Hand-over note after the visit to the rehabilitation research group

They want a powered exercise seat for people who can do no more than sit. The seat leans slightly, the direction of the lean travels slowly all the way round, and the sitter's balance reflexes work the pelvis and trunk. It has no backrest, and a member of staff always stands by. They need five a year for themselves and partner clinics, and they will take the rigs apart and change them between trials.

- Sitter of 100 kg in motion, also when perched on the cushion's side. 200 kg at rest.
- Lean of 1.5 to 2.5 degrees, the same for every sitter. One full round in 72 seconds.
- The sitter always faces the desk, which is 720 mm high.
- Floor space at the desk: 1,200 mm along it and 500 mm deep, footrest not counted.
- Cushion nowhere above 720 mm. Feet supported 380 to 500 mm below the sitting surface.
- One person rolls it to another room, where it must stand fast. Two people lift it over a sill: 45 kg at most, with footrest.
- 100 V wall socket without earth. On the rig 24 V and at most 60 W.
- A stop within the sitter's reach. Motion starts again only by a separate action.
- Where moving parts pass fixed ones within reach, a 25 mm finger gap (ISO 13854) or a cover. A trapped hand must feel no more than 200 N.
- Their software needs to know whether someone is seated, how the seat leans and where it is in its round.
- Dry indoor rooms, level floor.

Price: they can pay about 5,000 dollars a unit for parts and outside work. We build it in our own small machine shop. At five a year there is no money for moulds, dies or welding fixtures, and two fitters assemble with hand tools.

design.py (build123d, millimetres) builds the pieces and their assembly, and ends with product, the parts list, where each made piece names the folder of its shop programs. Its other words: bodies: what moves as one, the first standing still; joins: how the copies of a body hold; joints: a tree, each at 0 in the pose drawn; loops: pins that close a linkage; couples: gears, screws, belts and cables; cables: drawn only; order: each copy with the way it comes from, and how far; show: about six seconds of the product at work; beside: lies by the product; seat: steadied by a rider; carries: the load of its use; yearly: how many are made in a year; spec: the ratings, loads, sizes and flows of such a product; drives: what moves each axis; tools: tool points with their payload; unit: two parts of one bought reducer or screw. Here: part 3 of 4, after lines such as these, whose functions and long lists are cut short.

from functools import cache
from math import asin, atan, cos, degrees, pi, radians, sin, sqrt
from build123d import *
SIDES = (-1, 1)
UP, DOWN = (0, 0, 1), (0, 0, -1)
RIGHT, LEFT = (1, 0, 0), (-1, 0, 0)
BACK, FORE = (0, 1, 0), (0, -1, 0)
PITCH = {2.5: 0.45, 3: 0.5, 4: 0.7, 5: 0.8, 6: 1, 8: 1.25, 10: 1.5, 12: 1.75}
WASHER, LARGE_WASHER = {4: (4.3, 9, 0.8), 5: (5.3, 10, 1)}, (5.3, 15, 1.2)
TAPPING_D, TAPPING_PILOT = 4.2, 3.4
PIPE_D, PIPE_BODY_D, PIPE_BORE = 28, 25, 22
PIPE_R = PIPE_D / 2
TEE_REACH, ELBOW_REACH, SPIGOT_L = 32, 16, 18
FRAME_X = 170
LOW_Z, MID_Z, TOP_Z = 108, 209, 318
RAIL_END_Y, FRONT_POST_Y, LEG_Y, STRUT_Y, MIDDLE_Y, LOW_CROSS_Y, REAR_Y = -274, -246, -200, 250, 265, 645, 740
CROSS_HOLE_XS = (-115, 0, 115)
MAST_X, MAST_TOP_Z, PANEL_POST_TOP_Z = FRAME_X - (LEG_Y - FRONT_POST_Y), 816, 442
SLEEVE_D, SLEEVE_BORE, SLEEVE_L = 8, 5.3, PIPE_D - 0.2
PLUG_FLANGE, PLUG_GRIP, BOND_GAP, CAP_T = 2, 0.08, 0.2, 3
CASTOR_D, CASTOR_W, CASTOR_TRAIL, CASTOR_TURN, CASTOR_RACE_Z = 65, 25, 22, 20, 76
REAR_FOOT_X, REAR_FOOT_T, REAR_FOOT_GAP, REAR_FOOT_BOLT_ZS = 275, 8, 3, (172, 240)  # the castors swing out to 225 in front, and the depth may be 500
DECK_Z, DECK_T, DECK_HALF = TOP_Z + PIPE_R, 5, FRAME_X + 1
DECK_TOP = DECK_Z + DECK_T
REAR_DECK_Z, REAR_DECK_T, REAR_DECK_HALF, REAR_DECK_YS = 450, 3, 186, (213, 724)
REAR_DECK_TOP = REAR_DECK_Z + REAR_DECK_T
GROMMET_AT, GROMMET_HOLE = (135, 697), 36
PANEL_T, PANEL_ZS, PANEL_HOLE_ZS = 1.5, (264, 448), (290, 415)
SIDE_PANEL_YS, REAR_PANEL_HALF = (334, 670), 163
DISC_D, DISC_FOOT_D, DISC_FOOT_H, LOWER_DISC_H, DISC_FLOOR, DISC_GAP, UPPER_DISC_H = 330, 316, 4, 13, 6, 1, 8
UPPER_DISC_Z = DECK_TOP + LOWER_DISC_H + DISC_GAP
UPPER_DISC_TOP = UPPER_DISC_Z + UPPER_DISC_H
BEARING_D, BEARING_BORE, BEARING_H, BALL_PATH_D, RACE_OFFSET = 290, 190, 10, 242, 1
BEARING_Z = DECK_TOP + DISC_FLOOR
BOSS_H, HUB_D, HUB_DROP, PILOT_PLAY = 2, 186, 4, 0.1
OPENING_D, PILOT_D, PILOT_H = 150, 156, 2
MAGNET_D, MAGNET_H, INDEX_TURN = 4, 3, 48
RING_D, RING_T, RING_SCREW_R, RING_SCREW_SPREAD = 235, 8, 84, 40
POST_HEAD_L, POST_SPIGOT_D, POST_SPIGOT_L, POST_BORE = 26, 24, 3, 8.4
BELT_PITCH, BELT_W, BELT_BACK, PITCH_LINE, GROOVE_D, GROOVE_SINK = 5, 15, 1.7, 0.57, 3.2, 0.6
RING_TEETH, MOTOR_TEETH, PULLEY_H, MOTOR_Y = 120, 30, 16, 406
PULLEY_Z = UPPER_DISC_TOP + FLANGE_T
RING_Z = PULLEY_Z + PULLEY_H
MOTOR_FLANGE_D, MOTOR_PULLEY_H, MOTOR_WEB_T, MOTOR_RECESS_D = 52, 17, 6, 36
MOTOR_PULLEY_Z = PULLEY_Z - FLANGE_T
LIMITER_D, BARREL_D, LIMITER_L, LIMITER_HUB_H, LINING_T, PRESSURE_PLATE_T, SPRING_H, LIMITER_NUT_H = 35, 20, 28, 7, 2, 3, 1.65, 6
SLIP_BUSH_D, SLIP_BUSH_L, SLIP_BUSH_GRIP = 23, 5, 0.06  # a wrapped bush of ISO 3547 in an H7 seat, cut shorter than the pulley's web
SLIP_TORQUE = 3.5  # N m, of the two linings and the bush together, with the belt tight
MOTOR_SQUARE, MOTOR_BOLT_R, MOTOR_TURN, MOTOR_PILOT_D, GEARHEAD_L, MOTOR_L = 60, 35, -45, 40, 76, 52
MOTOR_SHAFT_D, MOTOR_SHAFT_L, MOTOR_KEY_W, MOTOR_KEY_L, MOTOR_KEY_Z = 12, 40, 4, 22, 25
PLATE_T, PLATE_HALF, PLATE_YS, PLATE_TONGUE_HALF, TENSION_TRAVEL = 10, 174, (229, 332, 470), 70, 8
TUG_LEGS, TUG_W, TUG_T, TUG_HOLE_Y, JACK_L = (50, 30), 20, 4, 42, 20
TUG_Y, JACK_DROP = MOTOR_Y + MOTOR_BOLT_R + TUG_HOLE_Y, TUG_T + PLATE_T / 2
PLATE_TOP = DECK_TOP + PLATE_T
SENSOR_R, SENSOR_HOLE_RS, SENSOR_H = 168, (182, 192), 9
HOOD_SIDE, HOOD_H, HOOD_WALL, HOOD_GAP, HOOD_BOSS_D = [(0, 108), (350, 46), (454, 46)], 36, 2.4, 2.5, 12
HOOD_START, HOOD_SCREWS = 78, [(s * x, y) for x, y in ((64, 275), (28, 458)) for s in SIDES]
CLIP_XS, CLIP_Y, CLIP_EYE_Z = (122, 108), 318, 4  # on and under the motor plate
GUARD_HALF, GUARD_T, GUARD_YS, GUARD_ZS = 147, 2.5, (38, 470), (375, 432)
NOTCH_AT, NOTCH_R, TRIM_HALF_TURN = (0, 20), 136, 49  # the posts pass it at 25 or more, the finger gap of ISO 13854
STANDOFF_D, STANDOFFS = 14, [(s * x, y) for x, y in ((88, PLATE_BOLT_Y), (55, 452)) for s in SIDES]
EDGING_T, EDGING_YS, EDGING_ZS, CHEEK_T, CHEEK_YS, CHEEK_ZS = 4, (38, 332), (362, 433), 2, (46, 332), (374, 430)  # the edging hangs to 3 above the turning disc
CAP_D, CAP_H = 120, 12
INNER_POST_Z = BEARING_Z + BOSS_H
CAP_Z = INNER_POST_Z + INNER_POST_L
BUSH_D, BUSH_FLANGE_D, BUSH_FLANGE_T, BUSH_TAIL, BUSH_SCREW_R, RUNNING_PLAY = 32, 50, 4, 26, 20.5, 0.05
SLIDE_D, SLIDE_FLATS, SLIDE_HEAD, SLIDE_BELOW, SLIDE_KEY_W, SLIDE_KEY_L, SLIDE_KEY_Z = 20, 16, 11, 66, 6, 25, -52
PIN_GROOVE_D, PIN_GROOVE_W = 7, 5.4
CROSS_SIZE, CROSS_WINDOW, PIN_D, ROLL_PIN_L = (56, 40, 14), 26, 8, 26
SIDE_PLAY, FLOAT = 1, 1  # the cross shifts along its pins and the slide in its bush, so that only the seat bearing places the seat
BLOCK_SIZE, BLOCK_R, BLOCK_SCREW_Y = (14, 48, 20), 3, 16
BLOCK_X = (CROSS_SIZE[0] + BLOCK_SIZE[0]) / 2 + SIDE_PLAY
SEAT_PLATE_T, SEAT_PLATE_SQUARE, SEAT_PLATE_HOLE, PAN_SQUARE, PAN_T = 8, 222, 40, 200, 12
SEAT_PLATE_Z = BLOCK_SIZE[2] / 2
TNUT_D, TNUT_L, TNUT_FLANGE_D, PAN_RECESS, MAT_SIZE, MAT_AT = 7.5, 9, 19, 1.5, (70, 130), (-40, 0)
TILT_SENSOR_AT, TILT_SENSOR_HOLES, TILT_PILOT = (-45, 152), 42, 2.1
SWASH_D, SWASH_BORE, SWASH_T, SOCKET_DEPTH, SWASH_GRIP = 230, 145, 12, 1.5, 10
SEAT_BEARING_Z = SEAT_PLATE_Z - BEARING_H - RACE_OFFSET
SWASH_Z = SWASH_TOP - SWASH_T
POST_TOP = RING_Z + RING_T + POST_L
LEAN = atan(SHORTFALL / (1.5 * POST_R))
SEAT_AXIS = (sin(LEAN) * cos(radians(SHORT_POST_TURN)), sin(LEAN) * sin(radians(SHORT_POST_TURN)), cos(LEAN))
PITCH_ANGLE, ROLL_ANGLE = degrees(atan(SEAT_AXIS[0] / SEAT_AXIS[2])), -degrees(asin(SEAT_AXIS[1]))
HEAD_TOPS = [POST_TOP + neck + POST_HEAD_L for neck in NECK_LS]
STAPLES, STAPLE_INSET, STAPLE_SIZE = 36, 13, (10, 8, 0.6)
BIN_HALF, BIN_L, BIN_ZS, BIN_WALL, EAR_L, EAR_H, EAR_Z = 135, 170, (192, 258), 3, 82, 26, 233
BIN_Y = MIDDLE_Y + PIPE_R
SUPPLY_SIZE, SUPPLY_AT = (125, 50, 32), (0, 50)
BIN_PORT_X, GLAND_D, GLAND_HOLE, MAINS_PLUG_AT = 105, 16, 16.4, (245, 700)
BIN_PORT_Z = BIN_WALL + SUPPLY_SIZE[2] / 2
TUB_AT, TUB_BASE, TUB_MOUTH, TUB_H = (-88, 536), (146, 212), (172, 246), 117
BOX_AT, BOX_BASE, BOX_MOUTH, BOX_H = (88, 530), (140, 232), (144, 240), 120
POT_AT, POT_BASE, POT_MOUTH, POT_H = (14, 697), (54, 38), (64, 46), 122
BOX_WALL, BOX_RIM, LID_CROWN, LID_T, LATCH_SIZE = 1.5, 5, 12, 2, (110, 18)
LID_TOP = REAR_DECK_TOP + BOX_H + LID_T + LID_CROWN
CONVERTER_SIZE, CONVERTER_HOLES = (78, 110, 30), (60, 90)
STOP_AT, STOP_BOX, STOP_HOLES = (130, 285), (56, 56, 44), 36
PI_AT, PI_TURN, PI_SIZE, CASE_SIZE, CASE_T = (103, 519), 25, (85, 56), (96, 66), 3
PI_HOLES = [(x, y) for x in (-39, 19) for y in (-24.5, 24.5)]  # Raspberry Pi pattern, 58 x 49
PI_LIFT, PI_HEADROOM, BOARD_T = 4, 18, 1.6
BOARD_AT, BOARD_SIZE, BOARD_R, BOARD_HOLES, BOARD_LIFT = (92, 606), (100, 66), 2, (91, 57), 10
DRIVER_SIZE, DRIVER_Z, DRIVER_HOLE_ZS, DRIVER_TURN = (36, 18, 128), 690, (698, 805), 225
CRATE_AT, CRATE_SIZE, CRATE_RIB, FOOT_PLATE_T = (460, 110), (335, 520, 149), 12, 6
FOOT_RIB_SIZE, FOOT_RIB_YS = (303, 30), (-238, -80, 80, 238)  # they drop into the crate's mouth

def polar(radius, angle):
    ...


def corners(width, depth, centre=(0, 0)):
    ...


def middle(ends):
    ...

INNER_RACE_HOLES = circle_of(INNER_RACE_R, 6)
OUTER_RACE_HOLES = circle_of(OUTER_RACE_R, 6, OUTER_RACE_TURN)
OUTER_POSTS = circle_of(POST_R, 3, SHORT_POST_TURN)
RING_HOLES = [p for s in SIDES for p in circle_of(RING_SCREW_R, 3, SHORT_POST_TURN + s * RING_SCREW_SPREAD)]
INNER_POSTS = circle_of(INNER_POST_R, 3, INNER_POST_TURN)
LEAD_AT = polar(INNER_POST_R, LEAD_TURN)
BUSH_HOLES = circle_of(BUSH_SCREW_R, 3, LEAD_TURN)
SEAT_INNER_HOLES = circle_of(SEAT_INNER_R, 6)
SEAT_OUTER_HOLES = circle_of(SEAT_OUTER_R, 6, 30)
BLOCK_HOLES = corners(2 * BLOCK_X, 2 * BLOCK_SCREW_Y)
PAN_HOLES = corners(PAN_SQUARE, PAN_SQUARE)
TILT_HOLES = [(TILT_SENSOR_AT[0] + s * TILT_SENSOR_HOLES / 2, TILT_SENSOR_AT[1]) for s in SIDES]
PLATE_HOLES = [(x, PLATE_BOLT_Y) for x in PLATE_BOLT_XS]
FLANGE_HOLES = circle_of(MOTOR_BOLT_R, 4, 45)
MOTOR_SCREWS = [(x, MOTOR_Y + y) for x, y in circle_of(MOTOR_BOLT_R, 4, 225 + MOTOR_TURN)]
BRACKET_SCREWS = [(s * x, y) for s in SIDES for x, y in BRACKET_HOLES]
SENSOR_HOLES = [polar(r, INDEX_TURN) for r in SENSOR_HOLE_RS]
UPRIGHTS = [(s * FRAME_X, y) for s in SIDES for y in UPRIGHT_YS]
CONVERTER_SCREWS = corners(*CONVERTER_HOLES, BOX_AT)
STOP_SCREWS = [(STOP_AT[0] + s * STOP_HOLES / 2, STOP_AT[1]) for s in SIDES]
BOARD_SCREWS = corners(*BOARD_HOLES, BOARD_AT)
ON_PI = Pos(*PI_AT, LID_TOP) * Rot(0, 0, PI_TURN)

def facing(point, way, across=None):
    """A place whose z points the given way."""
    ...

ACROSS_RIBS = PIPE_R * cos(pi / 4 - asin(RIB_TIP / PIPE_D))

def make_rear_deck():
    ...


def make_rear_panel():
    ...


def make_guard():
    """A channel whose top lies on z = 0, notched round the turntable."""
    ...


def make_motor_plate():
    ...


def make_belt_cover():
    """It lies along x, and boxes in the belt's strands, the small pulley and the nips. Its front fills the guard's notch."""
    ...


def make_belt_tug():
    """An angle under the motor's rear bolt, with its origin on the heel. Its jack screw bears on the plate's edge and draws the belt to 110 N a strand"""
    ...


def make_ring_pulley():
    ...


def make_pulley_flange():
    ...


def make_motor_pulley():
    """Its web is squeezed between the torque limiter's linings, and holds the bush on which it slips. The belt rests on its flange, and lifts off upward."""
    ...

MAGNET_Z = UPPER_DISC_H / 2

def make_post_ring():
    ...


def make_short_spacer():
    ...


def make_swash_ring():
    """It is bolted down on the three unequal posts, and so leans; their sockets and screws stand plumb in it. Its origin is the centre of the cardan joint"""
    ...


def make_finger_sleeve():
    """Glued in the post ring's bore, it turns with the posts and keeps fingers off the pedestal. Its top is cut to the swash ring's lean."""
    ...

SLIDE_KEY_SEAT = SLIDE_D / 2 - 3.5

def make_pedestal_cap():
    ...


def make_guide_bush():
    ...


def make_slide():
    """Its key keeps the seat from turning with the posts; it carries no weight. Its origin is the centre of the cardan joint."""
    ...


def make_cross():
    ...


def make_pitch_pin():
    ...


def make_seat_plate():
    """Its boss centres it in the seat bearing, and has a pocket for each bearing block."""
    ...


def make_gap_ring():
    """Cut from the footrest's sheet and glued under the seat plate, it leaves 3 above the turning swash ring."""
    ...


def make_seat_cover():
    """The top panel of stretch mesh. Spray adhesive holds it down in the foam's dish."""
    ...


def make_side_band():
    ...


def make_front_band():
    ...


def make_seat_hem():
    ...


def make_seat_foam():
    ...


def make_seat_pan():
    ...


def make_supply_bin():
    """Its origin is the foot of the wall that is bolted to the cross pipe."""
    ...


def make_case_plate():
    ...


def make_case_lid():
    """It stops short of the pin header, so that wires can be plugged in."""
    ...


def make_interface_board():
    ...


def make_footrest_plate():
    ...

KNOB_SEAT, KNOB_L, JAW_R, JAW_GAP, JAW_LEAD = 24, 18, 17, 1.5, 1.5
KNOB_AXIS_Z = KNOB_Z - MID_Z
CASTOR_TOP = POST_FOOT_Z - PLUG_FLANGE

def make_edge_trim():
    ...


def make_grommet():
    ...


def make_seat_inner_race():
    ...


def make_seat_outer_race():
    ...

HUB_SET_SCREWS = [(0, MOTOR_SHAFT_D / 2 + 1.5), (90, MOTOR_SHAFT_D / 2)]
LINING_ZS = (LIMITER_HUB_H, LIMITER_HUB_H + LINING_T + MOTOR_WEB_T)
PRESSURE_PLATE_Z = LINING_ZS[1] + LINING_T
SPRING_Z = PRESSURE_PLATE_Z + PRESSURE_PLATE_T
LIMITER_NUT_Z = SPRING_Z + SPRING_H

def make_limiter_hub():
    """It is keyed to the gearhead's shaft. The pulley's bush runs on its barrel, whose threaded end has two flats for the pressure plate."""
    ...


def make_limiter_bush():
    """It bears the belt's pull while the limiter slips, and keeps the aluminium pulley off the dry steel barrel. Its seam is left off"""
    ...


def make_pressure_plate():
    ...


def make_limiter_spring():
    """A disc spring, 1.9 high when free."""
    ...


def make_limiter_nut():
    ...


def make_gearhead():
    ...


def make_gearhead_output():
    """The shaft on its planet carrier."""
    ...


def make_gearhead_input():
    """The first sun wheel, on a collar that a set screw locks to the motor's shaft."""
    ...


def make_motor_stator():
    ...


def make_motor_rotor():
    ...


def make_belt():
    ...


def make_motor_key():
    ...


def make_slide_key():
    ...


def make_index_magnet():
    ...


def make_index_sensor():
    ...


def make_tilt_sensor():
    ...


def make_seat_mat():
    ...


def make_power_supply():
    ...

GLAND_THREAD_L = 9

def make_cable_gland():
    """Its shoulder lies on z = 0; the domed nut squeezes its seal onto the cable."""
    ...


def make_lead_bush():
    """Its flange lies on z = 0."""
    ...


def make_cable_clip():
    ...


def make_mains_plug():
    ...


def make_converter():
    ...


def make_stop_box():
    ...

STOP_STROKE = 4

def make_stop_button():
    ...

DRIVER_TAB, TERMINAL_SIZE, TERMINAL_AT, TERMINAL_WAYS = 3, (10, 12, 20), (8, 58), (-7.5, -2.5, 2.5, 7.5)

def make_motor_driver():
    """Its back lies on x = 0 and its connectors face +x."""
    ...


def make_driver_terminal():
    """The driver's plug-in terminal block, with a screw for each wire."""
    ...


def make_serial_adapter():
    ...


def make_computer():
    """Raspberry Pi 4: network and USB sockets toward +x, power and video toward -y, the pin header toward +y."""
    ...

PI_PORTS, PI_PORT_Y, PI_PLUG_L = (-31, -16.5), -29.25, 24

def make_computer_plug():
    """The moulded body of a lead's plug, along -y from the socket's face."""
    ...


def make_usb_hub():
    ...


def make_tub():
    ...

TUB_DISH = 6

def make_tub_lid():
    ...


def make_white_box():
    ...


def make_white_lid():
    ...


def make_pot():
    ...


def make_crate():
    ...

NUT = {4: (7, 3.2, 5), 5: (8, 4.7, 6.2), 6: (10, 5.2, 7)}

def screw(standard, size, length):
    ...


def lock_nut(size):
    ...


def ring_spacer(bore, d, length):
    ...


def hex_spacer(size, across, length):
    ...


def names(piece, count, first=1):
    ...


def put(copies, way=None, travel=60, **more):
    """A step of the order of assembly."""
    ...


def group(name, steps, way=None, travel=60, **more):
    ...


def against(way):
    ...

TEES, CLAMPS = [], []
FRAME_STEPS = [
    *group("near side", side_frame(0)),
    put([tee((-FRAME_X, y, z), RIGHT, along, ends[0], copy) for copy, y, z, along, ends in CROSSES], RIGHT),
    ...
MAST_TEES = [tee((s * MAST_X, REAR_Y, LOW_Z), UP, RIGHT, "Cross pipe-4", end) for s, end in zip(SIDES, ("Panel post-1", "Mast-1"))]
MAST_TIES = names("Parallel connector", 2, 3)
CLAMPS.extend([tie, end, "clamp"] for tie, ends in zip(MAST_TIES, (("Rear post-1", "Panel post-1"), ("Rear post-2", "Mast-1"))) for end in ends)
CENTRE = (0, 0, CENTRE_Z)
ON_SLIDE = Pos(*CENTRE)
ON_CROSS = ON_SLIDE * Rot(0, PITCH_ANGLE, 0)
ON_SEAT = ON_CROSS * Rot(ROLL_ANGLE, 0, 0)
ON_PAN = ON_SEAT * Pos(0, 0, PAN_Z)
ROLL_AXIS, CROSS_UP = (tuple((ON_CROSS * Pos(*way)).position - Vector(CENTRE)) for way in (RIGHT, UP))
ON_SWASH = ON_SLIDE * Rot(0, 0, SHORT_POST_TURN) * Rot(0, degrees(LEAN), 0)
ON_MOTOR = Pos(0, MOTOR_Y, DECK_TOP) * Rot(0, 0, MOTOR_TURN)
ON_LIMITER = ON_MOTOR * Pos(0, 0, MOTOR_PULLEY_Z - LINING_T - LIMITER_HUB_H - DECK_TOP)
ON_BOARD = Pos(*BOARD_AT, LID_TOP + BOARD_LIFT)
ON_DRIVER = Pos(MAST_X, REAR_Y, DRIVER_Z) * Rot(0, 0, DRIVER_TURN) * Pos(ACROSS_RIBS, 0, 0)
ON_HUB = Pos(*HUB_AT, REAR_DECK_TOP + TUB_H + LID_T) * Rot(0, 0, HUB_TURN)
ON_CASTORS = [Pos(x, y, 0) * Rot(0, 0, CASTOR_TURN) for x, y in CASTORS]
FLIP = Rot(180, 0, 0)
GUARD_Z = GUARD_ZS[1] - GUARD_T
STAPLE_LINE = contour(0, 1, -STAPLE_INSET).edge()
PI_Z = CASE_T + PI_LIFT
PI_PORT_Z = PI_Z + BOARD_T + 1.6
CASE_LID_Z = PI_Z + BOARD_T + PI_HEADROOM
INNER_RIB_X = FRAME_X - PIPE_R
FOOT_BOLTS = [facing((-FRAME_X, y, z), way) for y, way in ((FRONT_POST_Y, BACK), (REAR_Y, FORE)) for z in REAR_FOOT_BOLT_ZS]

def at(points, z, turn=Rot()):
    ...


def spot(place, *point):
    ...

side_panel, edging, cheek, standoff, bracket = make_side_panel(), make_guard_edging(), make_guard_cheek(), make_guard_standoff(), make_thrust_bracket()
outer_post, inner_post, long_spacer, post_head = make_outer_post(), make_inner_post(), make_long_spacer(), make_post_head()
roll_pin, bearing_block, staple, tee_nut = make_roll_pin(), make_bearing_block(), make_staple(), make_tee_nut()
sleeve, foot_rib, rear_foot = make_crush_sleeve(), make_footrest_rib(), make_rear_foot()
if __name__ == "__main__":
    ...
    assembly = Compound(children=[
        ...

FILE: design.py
        facing((*polar(DISC_D / 2 - MAGNET_H, INDEX_TURN), UPPER_DISC_Z + MAGNET_Z), (*polar(1, INDEX_TURN), 0)) * make_index_magnet(),  # Index magnet-1
        *[place * screw("ISO10642", 6, 12) for place in at(OUTER_RACE_HOLES, UPPER_DISC_TOP)],  # Disc screw
        Pos(0, 0, UPPER_DISC_TOP) * make_pulley_flange(),  # Pulley flange-1
        Pos(0, 0, PULLEY_Z) * make_ring_pulley(),  # Ring pulley-1
        Pos(0, 0, RING_Z) * make_post_ring(),  # Post ring-1
        *[place * screw("ISO10642", 6, 35) for place in at(RING_HOLES, RING_Z + RING_T)],  # Ring screw
        *[place * outer_post for place in at(OUTER_POSTS, RING_Z + RING_T)],  # Outer post
        Pos(0, 0, RING_Z + RING_T) * make_finger_sleeve(),  # Finger sleeve-1
        *[place * screw("ISO10642", 8, 25) for place in at(OUTER_POSTS, RING_Z, FLIP)],  # Post screw
        Pos(*OUTER_POSTS[0], POST_TOP - PILOT_H) * make_short_spacer(),  # Short spacer-1
        *[place * long_spacer for place in at(OUTER_POSTS[1:], POST_TOP - PILOT_H)],  # Long spacer
        *[Pos(x, y, top - POST_HEAD_L) * post_head for (x, y), top in zip(OUTER_POSTS, HEAD_TOPS)],  # Post head
        ON_SWASH * make_swash_ring(),  # Swash ring-1
        *[Pos(x, y, top + SWASH_GRIP) * screw("ISO10642", 8, 70) for (x, y), top in zip(OUTER_POSTS, HEAD_TOPS)],  # Swash screw
        ON_SWASH * Pos(0, 0, SEAT_BEARING_Z) * make_seat_outer_race(),  # Seat outer race-1
        *[ON_SWASH * place * screw("ISO10642", 5, 16) for place in at(SEAT_OUTER_HOLES, SWASH_Z, FLIP)],  # Seat race screw

        Pos(0, 0, DECK_TOP) * make_motor_plate(),  # Motor plate-1
        *[place * screw("ISO4762", 6, 25) for place in at(PLATE_HOLES, PLATE_TOP)],  # Plate screw
        *[place * lock_nut(6) for place in at(PLATE_HOLES, DECK_Z, FLIP)],  # Lock nut M6
        *[place * bracket for place in (Pos(0, 0, PLATE_TOP) * Rot(0, 180, 0), Pos(0, 0, DECK_TOP))],  # Thrust bracket
        *[place * screw("ISO4762", 5, 16) for place in at(BRACKET_SCREWS, PLATE_TOP)],  # Bracket screw
        Pos(*polar(SENSOR_R, INDEX_TURN), PLATE_TOP) * Rot(0, 0, INDEX_TURN) * make_index_sensor(),  # Index sensor-1
        *[place * screw("ISO4762", 3, 16) for place in at(SENSOR_HOLES, PLATE_TOP + SENSOR_H)],  # Sensor screw
        ON_MOTOR * make_gearhead(),  # Gearhead-1
        ON_MOTOR * make_gearhead_output(),  # Gearhead output-1
        ON_MOTOR * Pos(0, 0, -GEARHEAD_L) * make_gearhead_input(),  # Gearhead input-1
        ON_MOTOR * facing((8, 0, 4 - GEARHEAD_L), RIGHT) * screw("ISO4026", 4, 4),  # Input set screw-1
        *[place * screw("ISO4762", 4, 16) for place in at(MOTOR_SCREWS, DECK_TOP - GEARHEAD_L - 8, FLIP)],  # Motor screw
        ON_MOTOR * Pos(0, 0, -GEARHEAD_L) * make_motor_stator(),  # Motor stator-1
        ON_MOTOR * Pos(0, 0, -GEARHEAD_L) * make_motor_rotor(),  # Motor rotor-1
        *[place * ring_spacer(*WASHER[5]) for place in at(MOTOR_SCREWS[:3], PLATE_TOP) + at(MOTOR_SCREWS[3:], PLATE_TOP + TUG_T)],  # Motor washer
        *[place * screw("ISO4017", 5, 20) for place in at(MOTOR_SCREWS[:3], PLATE_TOP + WASHER[5][2])],  # Motor bolt
        Pos(0, TUG_Y, PLATE_TOP + TUG_T) * FLIP * make_belt_tug(),  # Belt tug-1
        Pos(*MOTOR_SCREWS[3], PLATE_TOP + TUG_T + WASHER[5][2]) * screw("ISO4017", 5, 25),  # Tug bolt-1
        facing((0, PLATE_YS[2] + JACK_L, PLATE_TOP + TUG_T - JACK_DROP), BACK) * screw("ISO4762", 5, JACK_L),  # Jack screw-1
        ON_MOTOR * facing((MOTOR_SHAFT_D / 2 - 2.5, 0, MOTOR_KEY_Z), RIGHT, UP) * make_motor_key(),  # Motor key-1
        ON_LIMITER * make_limiter_hub(),  # Limiter hub-1
        *[ON_LIMITER * facing((*polar(r + 8, a), LIMITER_HUB_H / 2), (*polar(1, a), 0)) * screw("ISO4026", 4, 8) for a, r in HUB_SET_SCREWS],  # Hub set screw
        *[ON_LIMITER * Pos(0, 0, z) * ring_spacer(BARREL_D + PILOT_PLAY, LIMITER_D, LINING_T) for z in LINING_ZS],  # Limiter lining
        Pos(0, MOTOR_Y, MOTOR_PULLEY_Z) * make_motor_pulley(),  # Motor pulley-1
        Pos(0, MOTOR_Y, MOTOR_PULLEY_Z + (MOTOR_WEB_T - SLIP_BUSH_L) / 2) * make_limiter_bush(),  # Limiter bush-1
        ON_LIMITER * Pos(0, 0, PRESSURE_PLATE_Z) * make_pressure_plate(),  # Pressure plate-1
        ON_LIMITER * Pos(0, 0, SPRING_Z) * make_limiter_spring(),  # Limiter spring-1
        ON_LIMITER * Pos(0, 0, LIMITER_NUT_Z) * make_limiter_nut(),  # Limiter nut-1
        Pos(0, 0, PULLEY_Z + (PULLEY_H - BELT_W) / 2) * make_belt(),  # Belt-1
        facing((0, 0, PLATE_TOP), UP, BACK) * make_belt_cover(),  # Belt cover-1
        *[place * ring_spacer(*WASHER[4]) for place in at(HOOD_SCREWS, PLATE_TOP + HOOD_H)],  # Cover washer
        *[place * screw("ISO4762", 4, 45) for place in at(HOOD_SCREWS, PLATE_TOP + HOOD_H + WASHER[4][2])],  # Cover screw
        *[place * make_cable_clip() for place in (Pos(CLIP_XS[0], CLIP_Y, PLATE_TOP), Pos(CLIP_XS[1], CLIP_Y, DECK_TOP) * FLIP)],  # Cable clip

        Pos(0, 0, CAP_Z) * make_pedestal_cap(),  # Pedestal cap-1
        *[place * screw("ISO10642", 8, 25) for place in at(INNER_POSTS, CAP_Z + CAP_H)],  # Post screw
        Pos(0, 0, CAP_Z) * make_guide_bush(),  # Guide bush-1
        *[place * screw("ISO4762", 4, 12) for place in at(BUSH_HOLES, CAP_Z - BUSH_FLANGE_T, FLIP)],  # Bush screw
        ON_SLIDE * make_slide(),  # Slide-1
        ON_SLIDE * facing((SLIDE_KEY_SEAT, 0, SLIDE_KEY_Z + SLIDE_KEY_L / 2), RIGHT, UP) * make_slide_key(),  # Slide key-1
        ON_SLIDE * facing((0, -CROSS_SIZE[1] / 2, 0), BACK) * make_pitch_pin(),  # Pitch pin-1
        ON_CROSS * make_cross(),  # Cross-1
        *[ON_SEAT * facing((s * (BLOCK_X + BLOCK_SIZE[0] / 2), 0, 0), (-s, 0, 0)) * roll_pin for s in SIDES],  # Roll pin
        *[ON_SEAT * Pos(s * BLOCK_X, 0, 0) * bearing_block for s in SIDES],  # Bearing block
        *[place * Pos(0, 0, PIN_GROOVE_D / 2 + 6) * screw("ISO4026", 5, 6) for place in (ON_SLIDE, *[ON_SEAT * Pos(s * BLOCK_X, 0, 0) for s in SIDES])],  # Pin set screw
        ON_SEAT * Pos(0, 0, SEAT_PLATE_Z) * make_seat_plate(),  # Seat plate-1
        ON_SEAT * Pos(0, 0, SEAT_PLATE_Z - FOOT_PLATE_T) * make_gap_ring(),  # Gap ring-1
        ON_SEAT * Pos(0, 0, SEAT_BEARING_Z + RACE_OFFSET) * make_seat_inner_race(),  # Seat inner race-1
        *[ON_PAN * place * screw("ISO10642", 5, 16) for place in at(SEAT_INNER_HOLES, 0)],  # Seat race screw
        *[ON_PAN * place * screw("ISO10642", 6, 20) for place in at(BLOCK_HOLES, 0)],  # Block screw
        ON_PAN * make_seat_pan(),  # Seat pan-1
        *[ON_PAN * place * tee_nut for place in at(PAN_HOLES, PAN_T)],  # Tee nut
        *[ON_PAN * place * screw("ISO4762", 6, 20) for place in at(PAN_HOLES, -SEAT_PLATE_T, FLIP)],  # Pan screw
        ON_PAN * Pos(*MAT_AT, PAN_T - PAN_RECESS) * make_seat_mat(),  # Seat mat-1
        ON_PAN * make_seat_foam(),  # Seat foam-1
        ON_PAN * make_seat_cover(),  # Seat cover-1
        ON_PAN * make_side_band(),  # Side band-1
        ON_PAN * make_front_band(),  # Front band-1
        ON_PAN * make_seat_hem(),  # Seat hem-1
        *[ON_PAN * facing(STAPLE_LINE @ (k / STAPLES), DOWN, STAPLE_LINE % (k / STAPLES)) * staple for k in range(STAPLES)],  # Staple
        ON_PAN * Pos(*TILT_SENSOR_AT, 0) * FLIP * make_tilt_sensor(),  # Tilt sensor-1
        *[ON_PAN * place * screw("TAPPING", 2.9, 13) for place in at(TILT_HOLES, -2, FLIP)],  # Tilt sensor screw

        *[place * standoff for place in at(STANDOFFS, PLATE_TOP)],  # Guard standoff
        *[place * screw("ISO4762", 5, 20) for place in at(STANDOFFS, DECK_TOP, FLIP)],  # Standoff screw
        Pos(0, 0, GUARD_Z) * make_guard(),  # Guard-1
        *[place * screw("ISO7380", 5, 12) for place in at(STANDOFFS, GUARD_ZS[1])],  # Guard screw
        Pos(*NOTCH_AT, GUARD_Z) * Rot(0, 0, 90 - TRIM_HALF_TURN) * make_edge_trim(),  # Edge trim-1
        *[facing((s * GUARD_HALF, middle(EDGING_YS), middle(EDGING_ZS)), (s, 0, 0), BACK) * edging for s in SIDES],  # Guard edging
        *[facing((s * (GUARD_HALF + EDGING_T), middle(CHEEK_YS), middle(CHEEK_ZS)), (s, 0, 0), BACK) * cheek for s in SIDES],  # Guard cheek
        *[facing((x, middle(SIDE_PANEL_YS), middle(PANEL_ZS)), RIGHT, BACK) * side_panel for x in (-INNER_RIB_X, INNER_RIB_X - PANEL_T)],  # Side panel

        facing((0, REAR_Y - PIPE_R, middle(PANEL_ZS)), FORE, RIGHT) * make_rear_panel(),  # Rear panel-1
        *[facing((x / FRAME_X * (INNER_RIB_X - PANEL_T), y, z), (-x, 0, 0)) * screw("TAPPING", TAPPING_D, 9.5) for x, y in UPRIGHTS for z in PANEL_HOLE_ZS],  # Panel screw
        *[facing((s * MAST_X, REAR_Y - PIPE_R - PANEL_T, z), FORE) * screw("TAPPING", TAPPING_D, 9.5) for s in SIDES for z in PANEL_HOLE_ZS],  # Panel screw
        Pos(0, BIN_Y, BIN_ZS[0]) * make_supply_bin(),  # Supply bin-1
        *[facing((x, BIN_Y + BIN_WALL, MID_Z), BACK) * ring_spacer(*LARGE_WASHER) for x in CROSS_HOLE_XS],  # Large washer
        *[facing((x, BIN_Y + BIN_WALL + LARGE_WASHER[2], MID_Z), BACK) * screw("ISO7380", 5, 40) for x in CROSS_HOLE_XS],  # Bin screw
        Pos(SUPPLY_AT[0], BIN_Y + SUPPLY_AT[1], BIN_ZS[0] + BIN_WALL) * make_power_supply(),  # Power supply-1
        *[facing((s * BIN_PORT_X, BIN_Y + BIN_L, BIN_ZS[0] + BIN_PORT_Z), BACK) * make_cable_gland() for s in SIDES],  # Cable gland
        *[facing((s * BIN_PORT_X, BIN_Y + BIN_L - BIN_WALL, BIN_ZS[0] + BIN_PORT_Z), FORE) * hex_spacer(GLAND_D, 20, 4) for s in SIDES],  # Gland nut
        *[place * make_lead_bush() for place in (Pos(*LEAD_AT, INNER_POST_Z), Pos(*LEAD_AT, CAP_Z + CAP_H), ON_PAN * Pos(*LEAD_AT, 0))],  # Lead bush
        Pos(*MAINS_PLUG_AT, 0) * make_mains_plug(),  # Mains plug-1

        Pos(0, 0, REAR_DECK_Z) * make_rear_deck(),  # Rear deck-1
        *[place * screw("LOW HEAD", 8, 16) for place in at(UPRIGHTS, REAR_DECK_TOP)],  # Rear deck screw
        Pos(*GROMMET_AT, REAR_DECK_Z) * make_grommet(),  # Grommet-1
        Pos(*STOP_AT, REAR_DECK_TOP) * make_stop_box(),  # Stop box-1
        Pos(*STOP_AT, REAR_DECK_TOP + STOP_BOX[2]) * make_stop_button(),  # Stop button-1
        Pos(*BOX_AT, REAR_DECK_TOP) * make_white_box(),  # White box-1
        Pos(*BOX_AT, REAR_DECK_TOP + BOX_WALL) * make_converter(),  # Converter-1
        *[place * screw("ISO7380", 4, 12) for place in at(STOP_SCREWS + CONVERTER_SCREWS, REAR_DECK_Z, FLIP)],  # Box screw
        Pos(*BOX_AT, REAR_DECK_TOP + BOX_H) * make_white_lid(),  # White lid-1
        ON_PI * make_case_plate(),  # Case plate-1
        *[ON_PI * place * ring_spacer(2.7, 5, PI_LIFT) for place in at(PI_HOLES, CASE_T)],  # Computer spacer
        ON_PI * Pos(0, 0, PI_Z) * make_computer(),  # Computer-1
        *[ON_PI * Pos(x, PI_PORT_Y, PI_PORT_Z) * make_computer_plug() for x in PI_PORTS],  # Computer plug
        *[ON_PI * place * hex_spacer(2.5, 4.5, PI_HEADROOM) for place in at(PI_HOLES, PI_Z + BOARD_T)],  # Case pillar
        *[ON_PI * place * screw("ISO7045", 2.5, 16) for place in at(PI_HOLES, -LID_T, FLIP)],  # Case foot screw
        ON_PI * Pos(0, 0, CASE_LID_Z) * make_case_lid(),  # Case lid-1
        *[ON_PI * place * screw("ISO7045", 2.5, 8) for place in at(PI_HOLES, CASE_LID_Z + CASE_T)],  # Case lid screw
        *[place * hex_spacer(3, 5.5, BOARD_LIFT) for place in at(BOARD_SCREWS, LID_TOP)],  # Board pillar
        ON_BOARD * make_interface_board(),  # Interface board-1
        *[place * screw("ISO7045", 3, 6) for place in at(BOARD_SCREWS, LID_TOP - LID_T, FLIP) + at(BOARD_SCREWS, LID_TOP + BOARD_LIFT + BOARD_T)],  # Board screw
        ON_DRIVER * make_motor_driver(),  # Motor driver-1
        ON_DRIVER * Pos(DRIVER_SIZE[1], *TERMINAL_AT) * make_driver_terminal(),  # Driver terminal-1
        *[ON_DRIVER * facing((DRIVER_TAB, 0, z - DRIVER_Z), RIGHT) * screw("ISO4762", 4, 35) for z in DRIVER_HOLE_ZS],  # Driver screw
        *[ON_DRIVER * facing((-ACROSS_RIBS - PIPE_BODY_D / 2, 0, z - DRIVER_Z), LEFT) * lock_nut(4) for z in DRIVER_HOLE_ZS],  # Lock nut M4
        ON_DRIVER * Pos(6, DRIVER_SIZE[0] / 2, 72) * make_serial_adapter(),  # Serial adapter-1
        Pos(*TUB_AT, REAR_DECK_TOP) * make_tub(),  # Tub-1
        Pos(*TUB_AT, REAR_DECK_TOP + TUB_H) * make_tub_lid(),  # Tub lid-1
        ON_HUB * Pos(0, 0, -TUB_DISH) * make_usb_hub(),  # USB hub-1
        Pos(*POT_AT, REAR_DECK_TOP) * make_pot(),  # Pot-1

        *[facing((-FRAME_X, y, 0), BACK, LEFT) * rear_foot for y in (FRONT_POST_Y - PIPE_R - REAR_FOOT_T, REAR_Y + PIPE_R)],  # Rear foot
        *[place * Pos(0, 0, PIPE_R - SLEEVE_L) * sleeve for place in FOOT_BOLTS],  # Crush sleeve
        *[place * Pos(0, 0, PIPE_R) * ring_spacer(*LARGE_WASHER) for place in FOOT_BOLTS],  # Large washer
        *[place * Pos(0, 0, PIPE_R + LARGE_WASHER[2]) * lock_nut(5) for place in FOOT_BOLTS],  # Lock nut M5
        *[place * Pos(0, 0, -PIPE_R - REAR_FOOT_T) * FLIP * screw("ISO4762", 5, 45) for place in FOOT_BOLTS],  # Foot screw

        Pos(*CRATE_AT, 0) * make_crate(),  # Crate-1
        Pos(*CRATE_AT, CRATE_SIZE[2]) * make_footrest_plate(),  # Footrest plate-1
        *[Pos(*CRATE_AT, CRATE_SIZE[2]) * facing((0, y - FOOT_PLATE_T / 2, -FOOT_RIB_SIZE[1] / 2), BACK, RIGHT) * foot_rib for y in FOOT_RIB_YS],  # Footrest rib
    ])


# ---------------------------------------------------------------- Product

def made(name, material, finish):
    return {name: {"folder": name.lower().replace(" ", "_"), "material": material, "finish": finish}}


def bought(what, material, finish, grams, *threads, **more):
    return {"bought": what, "material": material, "finish": finish, "grams": grams, **({"threads": list(threads)} if threads else {}), **more}


def thread(size, start, end, male=False):
    return {"male": male, "d": size, "pitch": PITCH[size], "from": list(start), "to": list(end)}


def threads_down(size, points, top, bottom):
    return [thread(size, (x, y, top), (x, y, bottom)) for x, y in points]


def family(material, finish, *pieces):
    return {key: value for name in pieces for key, value in made(name, material, finish).items()}


CASTOR = "swivel castor 65 mm with a total lock of wheel and swivel, M10 stem, 100 kg"
SLEWING_RING = "slewing ring bearing 190 x 290 x 11, greased and shielded"
SEAT_BEARING = "four-point slewing ring bearing 110 x 175 x 11, greased and shielded, static 25 kN and 800 N m"
LIMITER = f"friction torque limiter 35 mm, bore 12, set to {SLIP_TORQUE} N m"
DRIVER = "brushless motor driver 24 V 30 W, RS-485, with an enable input and an adjustable current limit, set 0.23 A above the idle current"
GEARBOX = "planetary gearbox 600:1, 60 mm flange, 8 N m"
MOTOR = "brushless motor 24 V 30 W, 0.1 N m at 2000 rpm, with Hall sensors"
COMPUTER = "Raspberry Pi 4 single-board computer, 5 V 7 W, with its power and video leads"
STOP = "emergency stop button in a box, latching, normally closed, 24 V 3 A"
CAST, BRIGHT, WHITE = "#9a9c9b paint", "aluminium", "#eeefec paint"

PIECES = {
    **family("aluminium 6063-T6", "anodised aluminium", "Long rail", "Top rail", "Rear post", "Front post", "Short post", "Strut", "Cross pipe", "Drilled cross pipe", "Spine pipe", "Upright", "Panel post", "Mast"),
    **family("aluminium 5052-H32", BRIGHT, "Front deck", "Rear deck", "Pulley flange"),
    **family("aluminium 5052-H32", WHITE, "Side panel", "Rear panel", "Guard", "Guard cheek"),
    **family("aluminium 6061-T6", BRIGHT, "Lower disc", "Upper disc", "Ring pulley", "Post ring", "Outer post", "Inner post", "Motor plate", "Thrust bracket", "Motor pulley", "Guard standoff", "Pedestal cap", "Bearing block", "Seat plate",
             "Post head", "Swash ring", "Rear foot"),
    **family("stainless steel 303", "stainless steel", "Short spacer", "Long spacer", "Slide"),
    **family("stainless steel 420", "stainless steel", "Pitch pin", "Roll pin"),
    **family("phosphor bronze", "bronze", "Guide bush", "Cross"),
    **family("acrylic", "clear", "Case plate", "Case lid"),
    **made("Belt tug", "mild steel S235", "zinc steel"),
    **made("Seat pan", "plywood", "plywood"),
    **made("Seat foam", "foam", "#e8e0b8 foam"),
    **family("fabric", "#e8403c fabric", "Seat cover", "Side band", "Front band", "Seat hem"),
    **made("Guard edging", "rubber EPDM", "black rubber"),
    **made("Supply bin", "PETG", "#1c86c8 plastic"),
    **made("Interface board", "FR4", "green"),
    **made("Tag", "card", "#f4f4ea card"),
    **family("ABS", "#a9abad plastic", "Footrest plate", "Footrest rib", "Gap ring"),
    **family("PETG", "#c8cac4 plastic", "Belt cover", "Finger sleeve"),
    **made("Crush sleeve", "aluminium 6061-T6", BRIGHT),
    "Tee connector": bought("GF 28 pipe clamp connector, inner type, with its bolt", "aluminium A380", CAST, 42),
    "Elbow connector": bought("GF 28 pipe elbow clamp connector with its bolt", "aluminium A380", CAST, 70),
    "Parallel connector": bought("GF 28 pipe parallel clamp connector with its bolt", "aluminium A380", CAST, 45),
    "Knob clamp": bought("GF 28 pipe clamp connector, outer type: the half with the plain hole", "aluminium A380", CAST, 31),
    "Clamp jaw": bought("GF 28 pipe clamp connector, outer type: the tapped half", "aluminium A380", CAST, 29, thread(6, (0, -JAW_GAP / 2, KNOB_AXIS_Z), (0, -JAW_R, KNOB_AXIS_Z))),
    "Knob": bought("press-on star knob 36 mm for an M6 socket screw", "PA6", "black plastic", 10),
    "Pipe cap": bought("GF 28 pipe end cap with gripping fins", "PP", "#e4e4e2 plastic", 3),
    "Castor plug": bought("GF 28 pipe threaded insert M10", "aluminium 6061-T6", BRIGHT, 17, thread(10, (0, 0, PLUG_FLANGE), (0, 0, -SPIGOT_L))),
    "Deck plug": bought("GF 28 pipe threaded insert M8", "aluminium 6061-T6", BRIGHT, 18, thread(8, (0, 0, PLUG_FLANGE), (0, 0, -SPIGOT_L))),
    "Castor stem": bought(CASTOR, "mild steel S235", "zinc steel", 55, thread(10, (0, 0, CASTOR_TOP), (0, 0, CASTOR_TOP + 15), True)),
    "Castor fork": bought(CASTOR, "mild steel S235", "zinc steel", 115),
    "Castor wheel": bought(CASTOR, "PA6", "black rubber", 80),
    "Edge trim": bought("edge trim clip profile for 2 mm sheet", "PVC", "black plastic", 20),
    "Grommet": bought("rubber grommet for a 36 mm hole", "rubber EPDM", "black rubber", 4),
    "Lead bush": bought("nylon cable bush with gripping fins, for a 14 mm hole", "PA6", "black plastic", 1),
    "Cable clip": bought("self-adhesive clip for a 3 mm cable", "PA6", "black plastic", 0.5),
    "Large washer": bought("washer ISO 7093 M5, 5.3 x 15 x 1.2", "mild steel S235", "zinc steel", 1.5),
    "Cable gland": bought("cable gland M16 x 1.5 for 3.5 to 7 mm cable", "PA6", "black plastic", 6, {"male": True, "d": GLAND_D, "pitch": 1.5, "from": [0, 0, 0], "to": [0, 0, -GLAND_THREAD_L]}),
    "Gland nut": bought("lock nut M16 x 1.5 for a cable gland", "PA6", "black plastic", 1, {"male": False, "d": GLAND_D, "pitch": 1.5, "from": [0, 0, 0], "to": [0, 0, 4]}),
    "Inner race": bought(SLEWING_RING, "bearing steel 100Cr6", "steel", 1200, *threads_down(6, INNER_RACE_HOLES, BEARING_H, 0)),
    "Outer race": bought(SLEWING_RING, "bearing steel 100Cr6", "steel", 1350, *threads_down(6, OUTER_RACE_HOLES, BEARING_H, 0)),
    "Seat inner race": bought(SEAT_BEARING, "bearing steel 100Cr6", "steel", 450, *threads_down(5, SEAT_INNER_HOLES, BEARING_H, 0)),
    "Seat outer race": bought(SEAT_BEARING, "bearing steel 100Cr6", "steel", 570, *threads_down(5, SEAT_OUTER_HOLES, BEARING_H, 0)),
    "Limiter hub": bought(f"hub of a {LIMITER}", "steel C45", "blackened steel", 75, {"male": True, "d": BARREL_D, "pitch": 1, "from": [0, 0, LIMITER_L], "to": [0, 0, PRESSURE_PLATE_Z + 1]},
                          *[thread(4, (*polar(LIMITER_D / 2, a), LIMITER_HUB_H / 2), (*polar(r, a), LIMITER_HUB_H / 2)) for a, r in HUB_SET_SCREWS]),
    "Limiter lining": bought(f"friction lining of a {LIMITER}", "phenolic laminate", "dark grey plastic", 2),
    "Limiter bush": bought(f"dry PTFE-lined bush 20 x 23 x 5 of a {LIMITER}", "phosphor bronze", "bronze", 4),
    "Pressure plate": bought(f"pressure plate of a {LIMITER}", "steel C45", "blackened steel", 15),
    "Limiter spring": bought(f"disc spring 34 x 20.2 x 0.8 of a {LIMITER}", "spring steel", "blackened steel", 4),
    "Limiter nut": bought(f"self-locking adjusting nut M20 x 1 of a {LIMITER}", "steel C45", "blackened steel", 22, {"male": False, "d": BARREL_D, "pitch": 1, "from": [0, 0, 0], "to": [0, 0, LIMITER_NUT_H]}),
    "Gearhead": bought(GEARBOX, "aluminium A380", "#b9bcbf paint", 600, *threads_down(5, FLANGE_HOLES, 0, -14), *threads_down(4, FLANGE_HOLES, -GEARHEAD_L, 8 - GEARHEAD_L)),
    "Gearhead input": bought(GEARBOX, "alloy steel 42CrMo4", "steel", 30, thread(4, (8, 0, 4), (4, 0, 4))),
    "Gearhead output": bought(GEARBOX, "alloy steel 42CrMo4", "steel", 330),
    "Motor stator": bought(MOTOR, "aluminium A380", "black paint", 380),
    "Motor rotor": bought(MOTOR, "steel C45", "steel", 120),
    "Belt": bought("toothed belt HTD 1200-5M-15", "rubber CR", "black rubber", 60),
    "Motor key": bought("parallel key DIN 6885 A 4x4x22", "steel C45", "steel", 3),
    "Slide key": bought("parallel key DIN 6885 A 6x6x25", "steel C45", "steel", 7),
    "Staple": bought("upholstery staple 10 x 8", "mild steel S235", "zinc steel", 0.1),
    "Tee nut": bought("pronged tee nut M6", "mild steel S235", "zinc steel", 4, thread(6, (0, 0, 0), (0, 0, -PAN_RECESS - TNUT_L))),
    "Index sensor": bought("reed switch, normally open, flange mount, 24 V 20 mA", "PA6-GF30", "black plastic", 6),
    "Tilt sensor": bought("two-axis tilt sensor, USB, 5 V 40 mA", "ABS", "black plastic", 15),
    "Seat mat": bought("seat occupancy membrane switch, 24 V 50 mA", "PET", "dark grey plastic", 8),
    "Power supply": bought("enclosed power adapter, fused, class II, 100 V in, 24 V 60 W out", "PC", "black plastic", 300),
    "Mains plug": bought("rewirable two-pin mains plug with cord grip, 125 V 15 A", "PVC", "black plastic", 25),
    "Converter": bought("enclosed DC converter 24 V to 5 V 15 W", "aluminium 5052-H32", BRIGHT, 180, *threads_down(4, corners(*CONVERTER_HOLES), 0, 10)),
    "Stop box": bought(STOP, "PC", "#f0c814 plastic", 90, *threads_down(4, [(s * STOP_HOLES / 2, 0) for s in SIDES], 0, 12)),
    "Stop button": bought(STOP, "PC", "#c8201c plastic", 20),
    "Motor driver": bought(DRIVER, "PC", "#f4f4f4 plastic", 124),
    "Driver terminal": bought(DRIVER, "PA6", "#8fbf9a plastic", 6),
    "Serial adapter": bought("RS-485 to UART adapter module, 3.3 V 20 mA", "ABS", "#f1f0c4 plastic", 10),
    "Computer": bought(COMPUTER, "FR4", "#3d6b4a plastic", 46),
    "Computer plug": bought(COMPUTER, "PVC", "black plastic", 3),
    "USB hub": bought("USB hub with its two plugs, 5 V 0.5 A", "ABS", "black plastic", 40),
    "Computer spacer": bought("nylon spacer 2.7 x 5 x 4", "PA6", "black plastic", 0.1),
    "Case pillar": bought("hexagon pillar M2.5 x 18, tapped through", "brass C360", "nickel", 2, thread(2.5, (0, 0, 0), (0, 0, PI_HEADROOM))),
    "Board pillar": bought("hexagon pillar M3 x 10, tapped through", "brass C360", "nickel", 2, thread(3, (0, 0, 0), (0, 0, BOARD_LIFT))),
    "Tub": bought("household storage tub 4 litres", "PP", "#a08650 plastic", 170),
    "Tub lid": bought("snap lid for the storage tub", "PP", "#c9b184 plastic", 90),
    "White box": bought("household storage box 4 litres, drilled for screws and a lead", "PP", "#f3f3f0 plastic", 175),
    "White lid": bought("snap lid for the storage box, drilled for screws and leads", "PP", "#f8f8f6 plastic", 95),
    "Pot": bought("household parts pot 0.3 litres", "PP", "clear", 34),
    "Crate": bought("stacking crate 335 x 520 x 149", "PP", "#ece02c plastic", 1200),
    "Rear deck screw": bought("extra low head socket screw M8x16", "bolt steel 23MnB4", "blackened steel", 8, thread(8, (0, 0, 0), (0, 0, -16), True)),
    "Disc screw": {"bought": "ISO10642 M6x12", "finish": "zinc steel"},
    "Index magnet": {"bought": "MAGNET 4x3"},
    "Knob screw": {"bought": "ISO4762 M6x50", "finish": "zinc steel"},
    "Motor washer": {"bought": "ISO7089 M5"},
    "Cover washer": {"bought": "ISO7089 M4"},
    **{f"Lock nut M{size}": {"bought": f"ISO10511 M{size}"} for size in NUT},
    **{name: {"bought": size} for name, size in {
        "Race screw": "ISO4762 M6x20", "Inner post screw": "ISO4762 M8x25", "Motor screw": "ISO4762 M4x16", "Input set screw": "ISO4026 M4x4", "Post screw": "ISO10642 M8x25",
        "Plate screw": "ISO4762 M6x25", "Sensor screw": "ISO4762 M3x16", "Motor bolt": "ISO4017 M5x20", "Hub set screw": "ISO4026 M4x8", "Bush screw": "ISO4762 M4x12",
        "Swash screw": "ISO10642 M8x70", "Pin set screw": "ISO4026 M5x6", "Seat race screw": "ISO10642 M5x16", "Block screw": "ISO10642 M6x20", "Pan screw": "ISO4762 M6x20",
        "Tilt sensor screw": "TAPPING 2.9x13", "Standoff screw": "ISO4762 M5x20", "Guard screw": "ISO7380 M5x12", "Panel screw": "TAPPING 4.2x9.5", "Bin screw": "ISO7380 M5x40",
        "Box screw": "ISO7380 M4x12", "Case foot screw": "ISO7045 M2.5x16", "Case lid screw": "ISO7045 M2.5x8", "Board screw": "ISO7045 M3x6",
        "Cover screw": "ISO4762 M4x45", "Deck screw": "ISO10642 M5x45", "Ring screw": "ISO10642 M6x35", "Bracket screw": "ISO4762 M5x16", "Driver screw": "ISO4762 M4x35",
        "Tug bolt": "ISO4017 M5x25", "Jack screw": "ISO4762 M5x20", "Foot screw": "ISO4762 M5x45"}.items()},
}

COVER = ["Seat cover-1", "Side band-1", "Front band-1", "Seat hem-1"]
BODIES = {
    "frame": ["Front deck-1"],
    "carrier": ["Outer race-1", "Upper disc-1", "Index magnet-1", *names("Disc screw", 6), "Pulley flange-1", "Ring pulley-1", "Post ring-1", "Finger sleeve-1", *names("Ring screw", 6), *names("Outer post", 3),
                *names("Post screw", 3), "Short spacer-1", *names("Long spacer", 2), *names("Post head", 3), "Swash ring-1", *names("Swash screw", 3), "Seat outer race-1", *names("Seat race screw", 6)],
    # The pulley turns with the shaft until the limiter slips
    "motor shaft": ["Gearhead output-1", "Motor key-1", "Limiter hub-1", *names("Hub set screw", 2), *names("Limiter lining", 2), "Motor pulley-1", "Limiter bush-1", "Pressure plate-1", "Limiter spring-1", "Limiter nut-1"],
    "rotor": ["Motor rotor-1", "Gearhead input-1", "Input set screw-1"],
    "slide": ["Slide-1", "Slide key-1", "Pitch pin-1", "Pin set screw-1"],
    "cross": ["Cross-1"],
    "seat": ["Seat plate-1", "Gap ring-1", "Seat inner race-1", *names("Seat race screw", 6, 7), *names("Bearing block", 2), *names("Roll pin", 2), *names("Pin set screw", 2, 2), *names("Block screw", 4), "Seat pan-1",
             *names("Tee nut", 4), *names("Pan screw", 4), "Seat mat-1", "Seat foam-1", *COVER, *names("Staple", STAPLES), "Tilt sensor-1", *names("Tilt sensor screw", 2), "Lead bush-3"],
    "stop button": ["Stop button-1"],
    **{f"castor fork {k}": [f"Castor fork-{k}"] for k in range(1, 5)},
    **{f"castor wheel {k}": [f"Castor wheel-{k}"] for k in range(1, 5)},
}

JOINTS = [
    {"name": "carrier", "type": "hinge", "on": "frame", "moves": "carrier", "at": [0, 0, BEARING_Z + BEARING_H / 2], "axis": UP},
    {"name": "motor shaft", "type": "hinge", "on": "frame", "moves": "motor shaft", "at": [0, MOTOR_Y, DECK_TOP - 6], "axis": UP},
    {"name": "rotor", "type": "hinge", "on": "frame", "moves": "rotor", "at": [0, MOTOR_Y, DECK_TOP - GEARHEAD_L - 5], "axis": UP},
    # The seat bearing leaves these three no freedom of their own: pitch and roll follow the swash ring's lean, and float only takes up the error in its height
    {"name": "float", "type": "slide", "on": "frame", "moves": "slide", "at": [0, 0, CAP_Z], "axis": UP, "range": [-FLOAT, FLOAT]},
    {"name": "pitch", "type": "hinge", "on": "slide", "moves": "cross", "at": CENTRE, "axis": BACK, "range": [s * degrees(LEAN) - PITCH_ANGLE for s in SIDES]},
    {"name": "roll", "type": "hinge", "on": "cross", "moves": "seat", "at": CENTRE, "axis": ROLL_AXIS, "range": [s * degrees(LEAN) - ROLL_ANGLE for s in SIDES]},
    {"name": "stop", "type": "slide", "on": "frame", "moves": "stop button", "at": [*STOP_AT, REAR_DECK_TOP + STOP_BOX[2]], "axis": UP, "range": [-STOP_STROKE, 0], "holds_by": ["Stop button-1", "Stop box-1"]},
    # The rig is pushed up to the desk, so that its wheels trail behind the cushion, and each pedal then locks wheel and swivel; the pedal is drawn off, as part of the fork
    *[{"name": f"swivel {k}", "type": "hinge", "on": "frame", "moves": f"castor fork {k}", "at": spot(place, 0, 0, CASTOR_RACE_Z - 3), "axis": UP} for k, place in enumerate(ON_CASTORS, 1)],
    *[{"name": f"wheel {k}", "type": "hinge", "on": f"castor fork {k}", "moves": f"castor wheel {k}", "at": spot(place, CASTOR_TRAIL, 0, CASTOR_D / 2), "axis": [*polar(1, CASTOR_TURN + 90), 0]} for k, place in enumerate(ON_CASTORS, 1)],
]

CAPPED = ["Rear post-1", "Rear post-2", "Front post-2", "Front post-4", "Top rail-1", "Top rail-2", "Panel post-1", "Mast-1"]
# The screws of the carrier, the pulleys and the cardan joint are set in medium thread locker; pins and slide are greased, the limiter's linings and bush stay dry.
JOINS = [
    *CLAMPS,
    *[[cap, end, "press"] for cap, end in zip(names("Pipe cap", 8), CAPPED)],
    *[[plug, end, "glue"] for plug, end in zip(names("Castor plug", 4), ("Front post-1", "Rear post-1", "Front post-3", "Rear post-2"))],
    *[join for k in range(1, 5) for join in ([f"Deck plug-{k}", f"Upright-{k}", "glue"], [f"Knob-{k}", f"Knob screw-{k}", "press"], [f"Tee nut-{k}", "Seat pan-1", "press"])],
    *[[f"{half}-{k}", held, "clamp"] for k in range(1, 5) for half in ("Knob clamp", "Clamp jaw") for held in (f"Upright-{k}", f"Long rail-{2 if k < 3 else 4}")],
    *[[f"Guard edging-{k}", other, "glue"] for k in (1, 2) for other in ("Guard-1", f"Guard cheek-{k}")],
    ["Edge trim-1", "Guard-1", "clamp"], ["Index magnet-1", "Upper disc-1", "glue"],
    ["Finger sleeve-1", "Post ring-1", "glue"], ["Gap ring-1", "Seat plate-1", "glue"],
    ["Tag-1", "Front deck-1", "glue"], ["Serial adapter-1", "Motor driver-1", "glue"],  # both are held by adhesive tape
    *[[clip, "Motor plate-1", "glue"] for clip in names("Cable clip", 2)],
    *[[rib, "Footrest plate-1", "glue"] for rib in names("Footrest rib", 4)],
    *[[bush, plate, "press"] for bush, plate in zip(names("Lead bush", 3), ("Lower disc-1", "Pedestal cap-1", "Seat plate-1"))],
    ["Motor key-1", "Gearhead output-1", "press"], ["Slide key-1", "Slide-1", "press"], ["Limiter bush-1", "Motor pulley-1", "press"],
    ["Seat mat-1", "Seat pan-1", "glue"], ["Seat foam-1", "Seat pan-1", "glue"],
    *[[strip, other, "sew"] for strip in ("Side band-1", "Front band-1") for other in ("Seat cover-1", "Seat hem-1")], ["Side band-1", "Front band-1", "sew"], ["Seat cover-1", "Seat foam-1", "glue"],
    ["Power supply-1", "Supply bin-1", "rests"], ["Grommet-1", "Rear deck-1", "snap"], ["White lid-1", "White box-1", "snap"],
    ["Tub-1", "Rear deck-1", "rests"], ["Tub lid-1", "Tub-1", "snap"], ["USB hub-1", "Tub lid-1", "rests"], ["Pot-1", "Rear deck-1", "rests"], ["Footrest plate-1", "Crate-1", "rests"],
]

SEAT_DOWN = against(SEAT_AXIS)
DRIVER_FRONT, MOTOR_FRONT = (*polar(1, DRIVER_TURN), 0), (*polar(1, MOTOR_TURN), 0)


def bay_side(k):
    """The steps that hang a side panel on its two uprights, and bring them under the rear deck."""
    inward, first = (-SIDES[k], 0, 0), 2 * k + 1
    return group(f"bay side {k + 1}", [put(f"Side panel-{k + 1}"), put(names("Upright", 2, first), against(inward)), put(names("Panel screw", 4, 4 * k + 1), inward, 20), put(names("Deck plug", 2, first), UP)], DOWN, 30)


# Guard and belt cover then unscrew from above, and the slackened belt passes over the seat plate; bearing, posts and cardan joint stay.
ORDER = [
    *FRAME_STEPS,
    *[put([f"Castor {part}-{k}" for part in ("stem", "fork", "wheel")], DOWN, 30) for k in range(1, 5)],
    *[step for k, way in enumerate((FORE, BACK)) for step in (put(names("Crush sleeve", 2, 10 + 2 * k), way, 45), put(f"Rear foot-{k + 1}", way), put(names("Foot screw", 2, 2 * k + 1), way))],
    # The first foot's nuts go in sideways, between the two front posts
    *[put(names(piece, 2, first), path=[[0, 9.4, 0], [-60, 0, 0]]) for piece, first in (("Large washer", 13), ("Lock nut M5", 10))],
    *[put(names(piece, 2, first), FORE, 45) for piece, first in (("Large washer", 15), ("Lock nut M5", 12))],
    *group("turntable base", [put("Front deck-1"), put("Lower disc-1", UP), put(["Inner race-1", "Outer race-1"], UP), put(names("Race screw", 6), DOWN, 30),
                              put(names("Inner post", 3), UP), put(names("Inner post screw", 3), DOWN, 40), put("Lead bush-1", UP, 20)], UP),
    put(names("Deck screw", 6), UP), *[put(names(piece, 6), DOWN, 45) for piece in ("Crush sleeve", "Large washer", "Lock nut M5")],
    put("Supply bin-1", BACK, 30), put(names("Large washer", 3, 10), BACK, 10), put(names("Bin screw", 3), BACK, 45),
    *[put(names(piece, 3, 7), FORE, 45) for piece in ("Crush sleeve", "Large washer", "Lock nut M5")], put("Power supply-1", UP, 70),
    put(names("Cable gland", 2), BACK, 20), put(names("Gland nut", 2), FORE, 15),
    *group("upper disc", [put("Upper disc-1"), put("Index magnet-1", (*polar(1, INDEX_TURN), 0), 10)], UP, 150),
    put(names("Disc screw", 6), UP, 20), put("Pulley flange-1", UP, 150), put("Ring pulley-1", UP, 150),
    *group("drive", [put("Motor plate-1"), put(names("Guard standoff", 4), UP), put(names("Standoff screw", 4), DOWN, 30),
                     put(["Gearhead-1", "Gearhead input-1", "Gearhead output-1"], DOWN), put(["Motor stator-1", "Motor rotor-1"], DOWN), put(names("Motor screw", 4), DOWN), put("Input set screw-1", MOTOR_FRONT, 35),
                     put("Belt tug-1", UP, 40), put(names("Motor washer", 4), UP, 20), put([*names("Motor bolt", 3), "Tug bolt-1"], UP, 30),
                     put("Motor key-1", MOTOR_FRONT, 20), put("Limiter hub-1", UP), *[put(f"Hub set screw-{k}", (*polar(1, a + MOTOR_TURN), 0), 12) for k, (a, _) in enumerate(HUB_SET_SCREWS, 1)],
                     put("Limiter lining-1", UP, 30), *group("bushed pulley", [put("Motor pulley-1"), put("Limiter bush-1", DOWN, 10)], UP, 30),
                     *[put(copy, UP, 30) for copy in ("Limiter lining-2", "Pressure plate-1", "Limiter spring-1", "Limiter nut-1")]], UP, 160),
    put(names("Plate screw", 4), UP, 30), put(names("Lock nut M6", 4), path=[[0, 0, -60], [0, -100, 0]]),
    put(names("Thrust bracket", 2), UP), put(names("Bracket screw", 4), UP, 30), put("Index sensor-1", UP), put(names("Sensor screw", 2), UP, 30),
    put("Belt-1", in_place="wound"),  # an endless belt, laid over both pulleys with the motor slid forward
    put("Jack screw-1", BACK, 25),  # it draws the belt tight, and the motor's four bolts are then locked
    put("Belt cover-1", UP), put(names("Cover washer", 4), UP, 10), put(names("Cover screw", 4), UP, 50), put("Cable clip-1", UP, 10), put("Cable clip-2", DOWN, 10),
    *group("pedestal", [put("Pedestal cap-1"), put("Guide bush-1", DOWN), put(names("Bush screw", 3), DOWN, 20), put("Lead bush-2", UP, 20)], UP, 100),
    put(names("Post screw", 3, 4), UP, 40),
    *group("post ring", [put("Post ring-1"), put(names("Outer post", 3), UP), put(names("Post screw", 3), DOWN, 30)], UP, 160),
    put(names("Ring screw", 6), UP, 45), put("Finger sleeve-1", UP, 150), put(["Short spacer-1", *names("Long spacer", 2)], UP, 30), put(names("Post head", 3), UP, 30),
    *group("swash ring", [put("Swash ring-1"), put(["Seat outer race-1", "Seat inner race-1"], SEAT_AXIS, 20), put(names("Seat race screw", 6), SEAT_DOWN, 20)], UP, 30),
    put(names("Swash screw", 3), UP, 80),
    *group("seat plate", [put("Slide-1"), put("Slide key-1", RIGHT, 15), put("Cross-1", CROSS_UP, 30), put("Pitch pin-1", FORE), put("Pin set screw-1", UP, 15),
                          *[put(f"{piece}-{k}", tuple(s * v for v in ROLL_AXIS), 50) for piece in ("Bearing block", "Roll pin") for k, s in enumerate(SIDES, 1)],
                          put(names("Pin set screw", 2, 2), SEAT_AXIS, 15), put("Seat plate-1", SEAT_AXIS, 20), put(names("Block screw", 4), SEAT_AXIS, 30), put("Lead bush-3", SEAT_AXIS, 20), put("Gap ring-1", SEAT_DOWN, 20)], UP, 90),
    put(names("Seat race screw", 6, 7), SEAT_AXIS, 20),
    *group("guard", [put("Guard-1"), put("Edge trim-1", FORE, 40), *[put(f"{piece}-{k}", (s, 0, 0), 20) for piece in ("Guard edging", "Guard cheek") for k, s in enumerate(SIDES, 1)]],
           path=[[0, 0, 12], [0, 220, 0], [0, 0, 150]]),
    put(names("Guard screw", 4), UP, 20),
    put(MAST_TEES, UP), *[put(tie, (-s, 0, 0), 20) for tie, s in zip(MAST_TIES, SIDES)],
    *group("mast", [put("Rear panel-1"), put(["Panel post-1", "Mast-1"], BACK), put(names("Panel screw", 4, 9), FORE, 20), put(names("Pipe cap", 2, 7), UP),
                    put(["Motor driver-1", "Driver terminal-1"], DRIVER_FRONT), put(names("Driver screw", 2), DRIVER_FRONT, 45), put(names("Lock nut M4", 2), against(DRIVER_FRONT), 15),
                    put("Serial adapter-1", (*polar(1, DRIVER_TURN + 90), 0), 20)], UP, 330),
    # The knobs are left loose until the bay cover stands in its sockets
    *[put(names("Clamp jaw", 2, 2 * k + 1), path=[[-5 * s, 0, 0], [0, 0, 60]]) for k, s in enumerate(SIDES)],
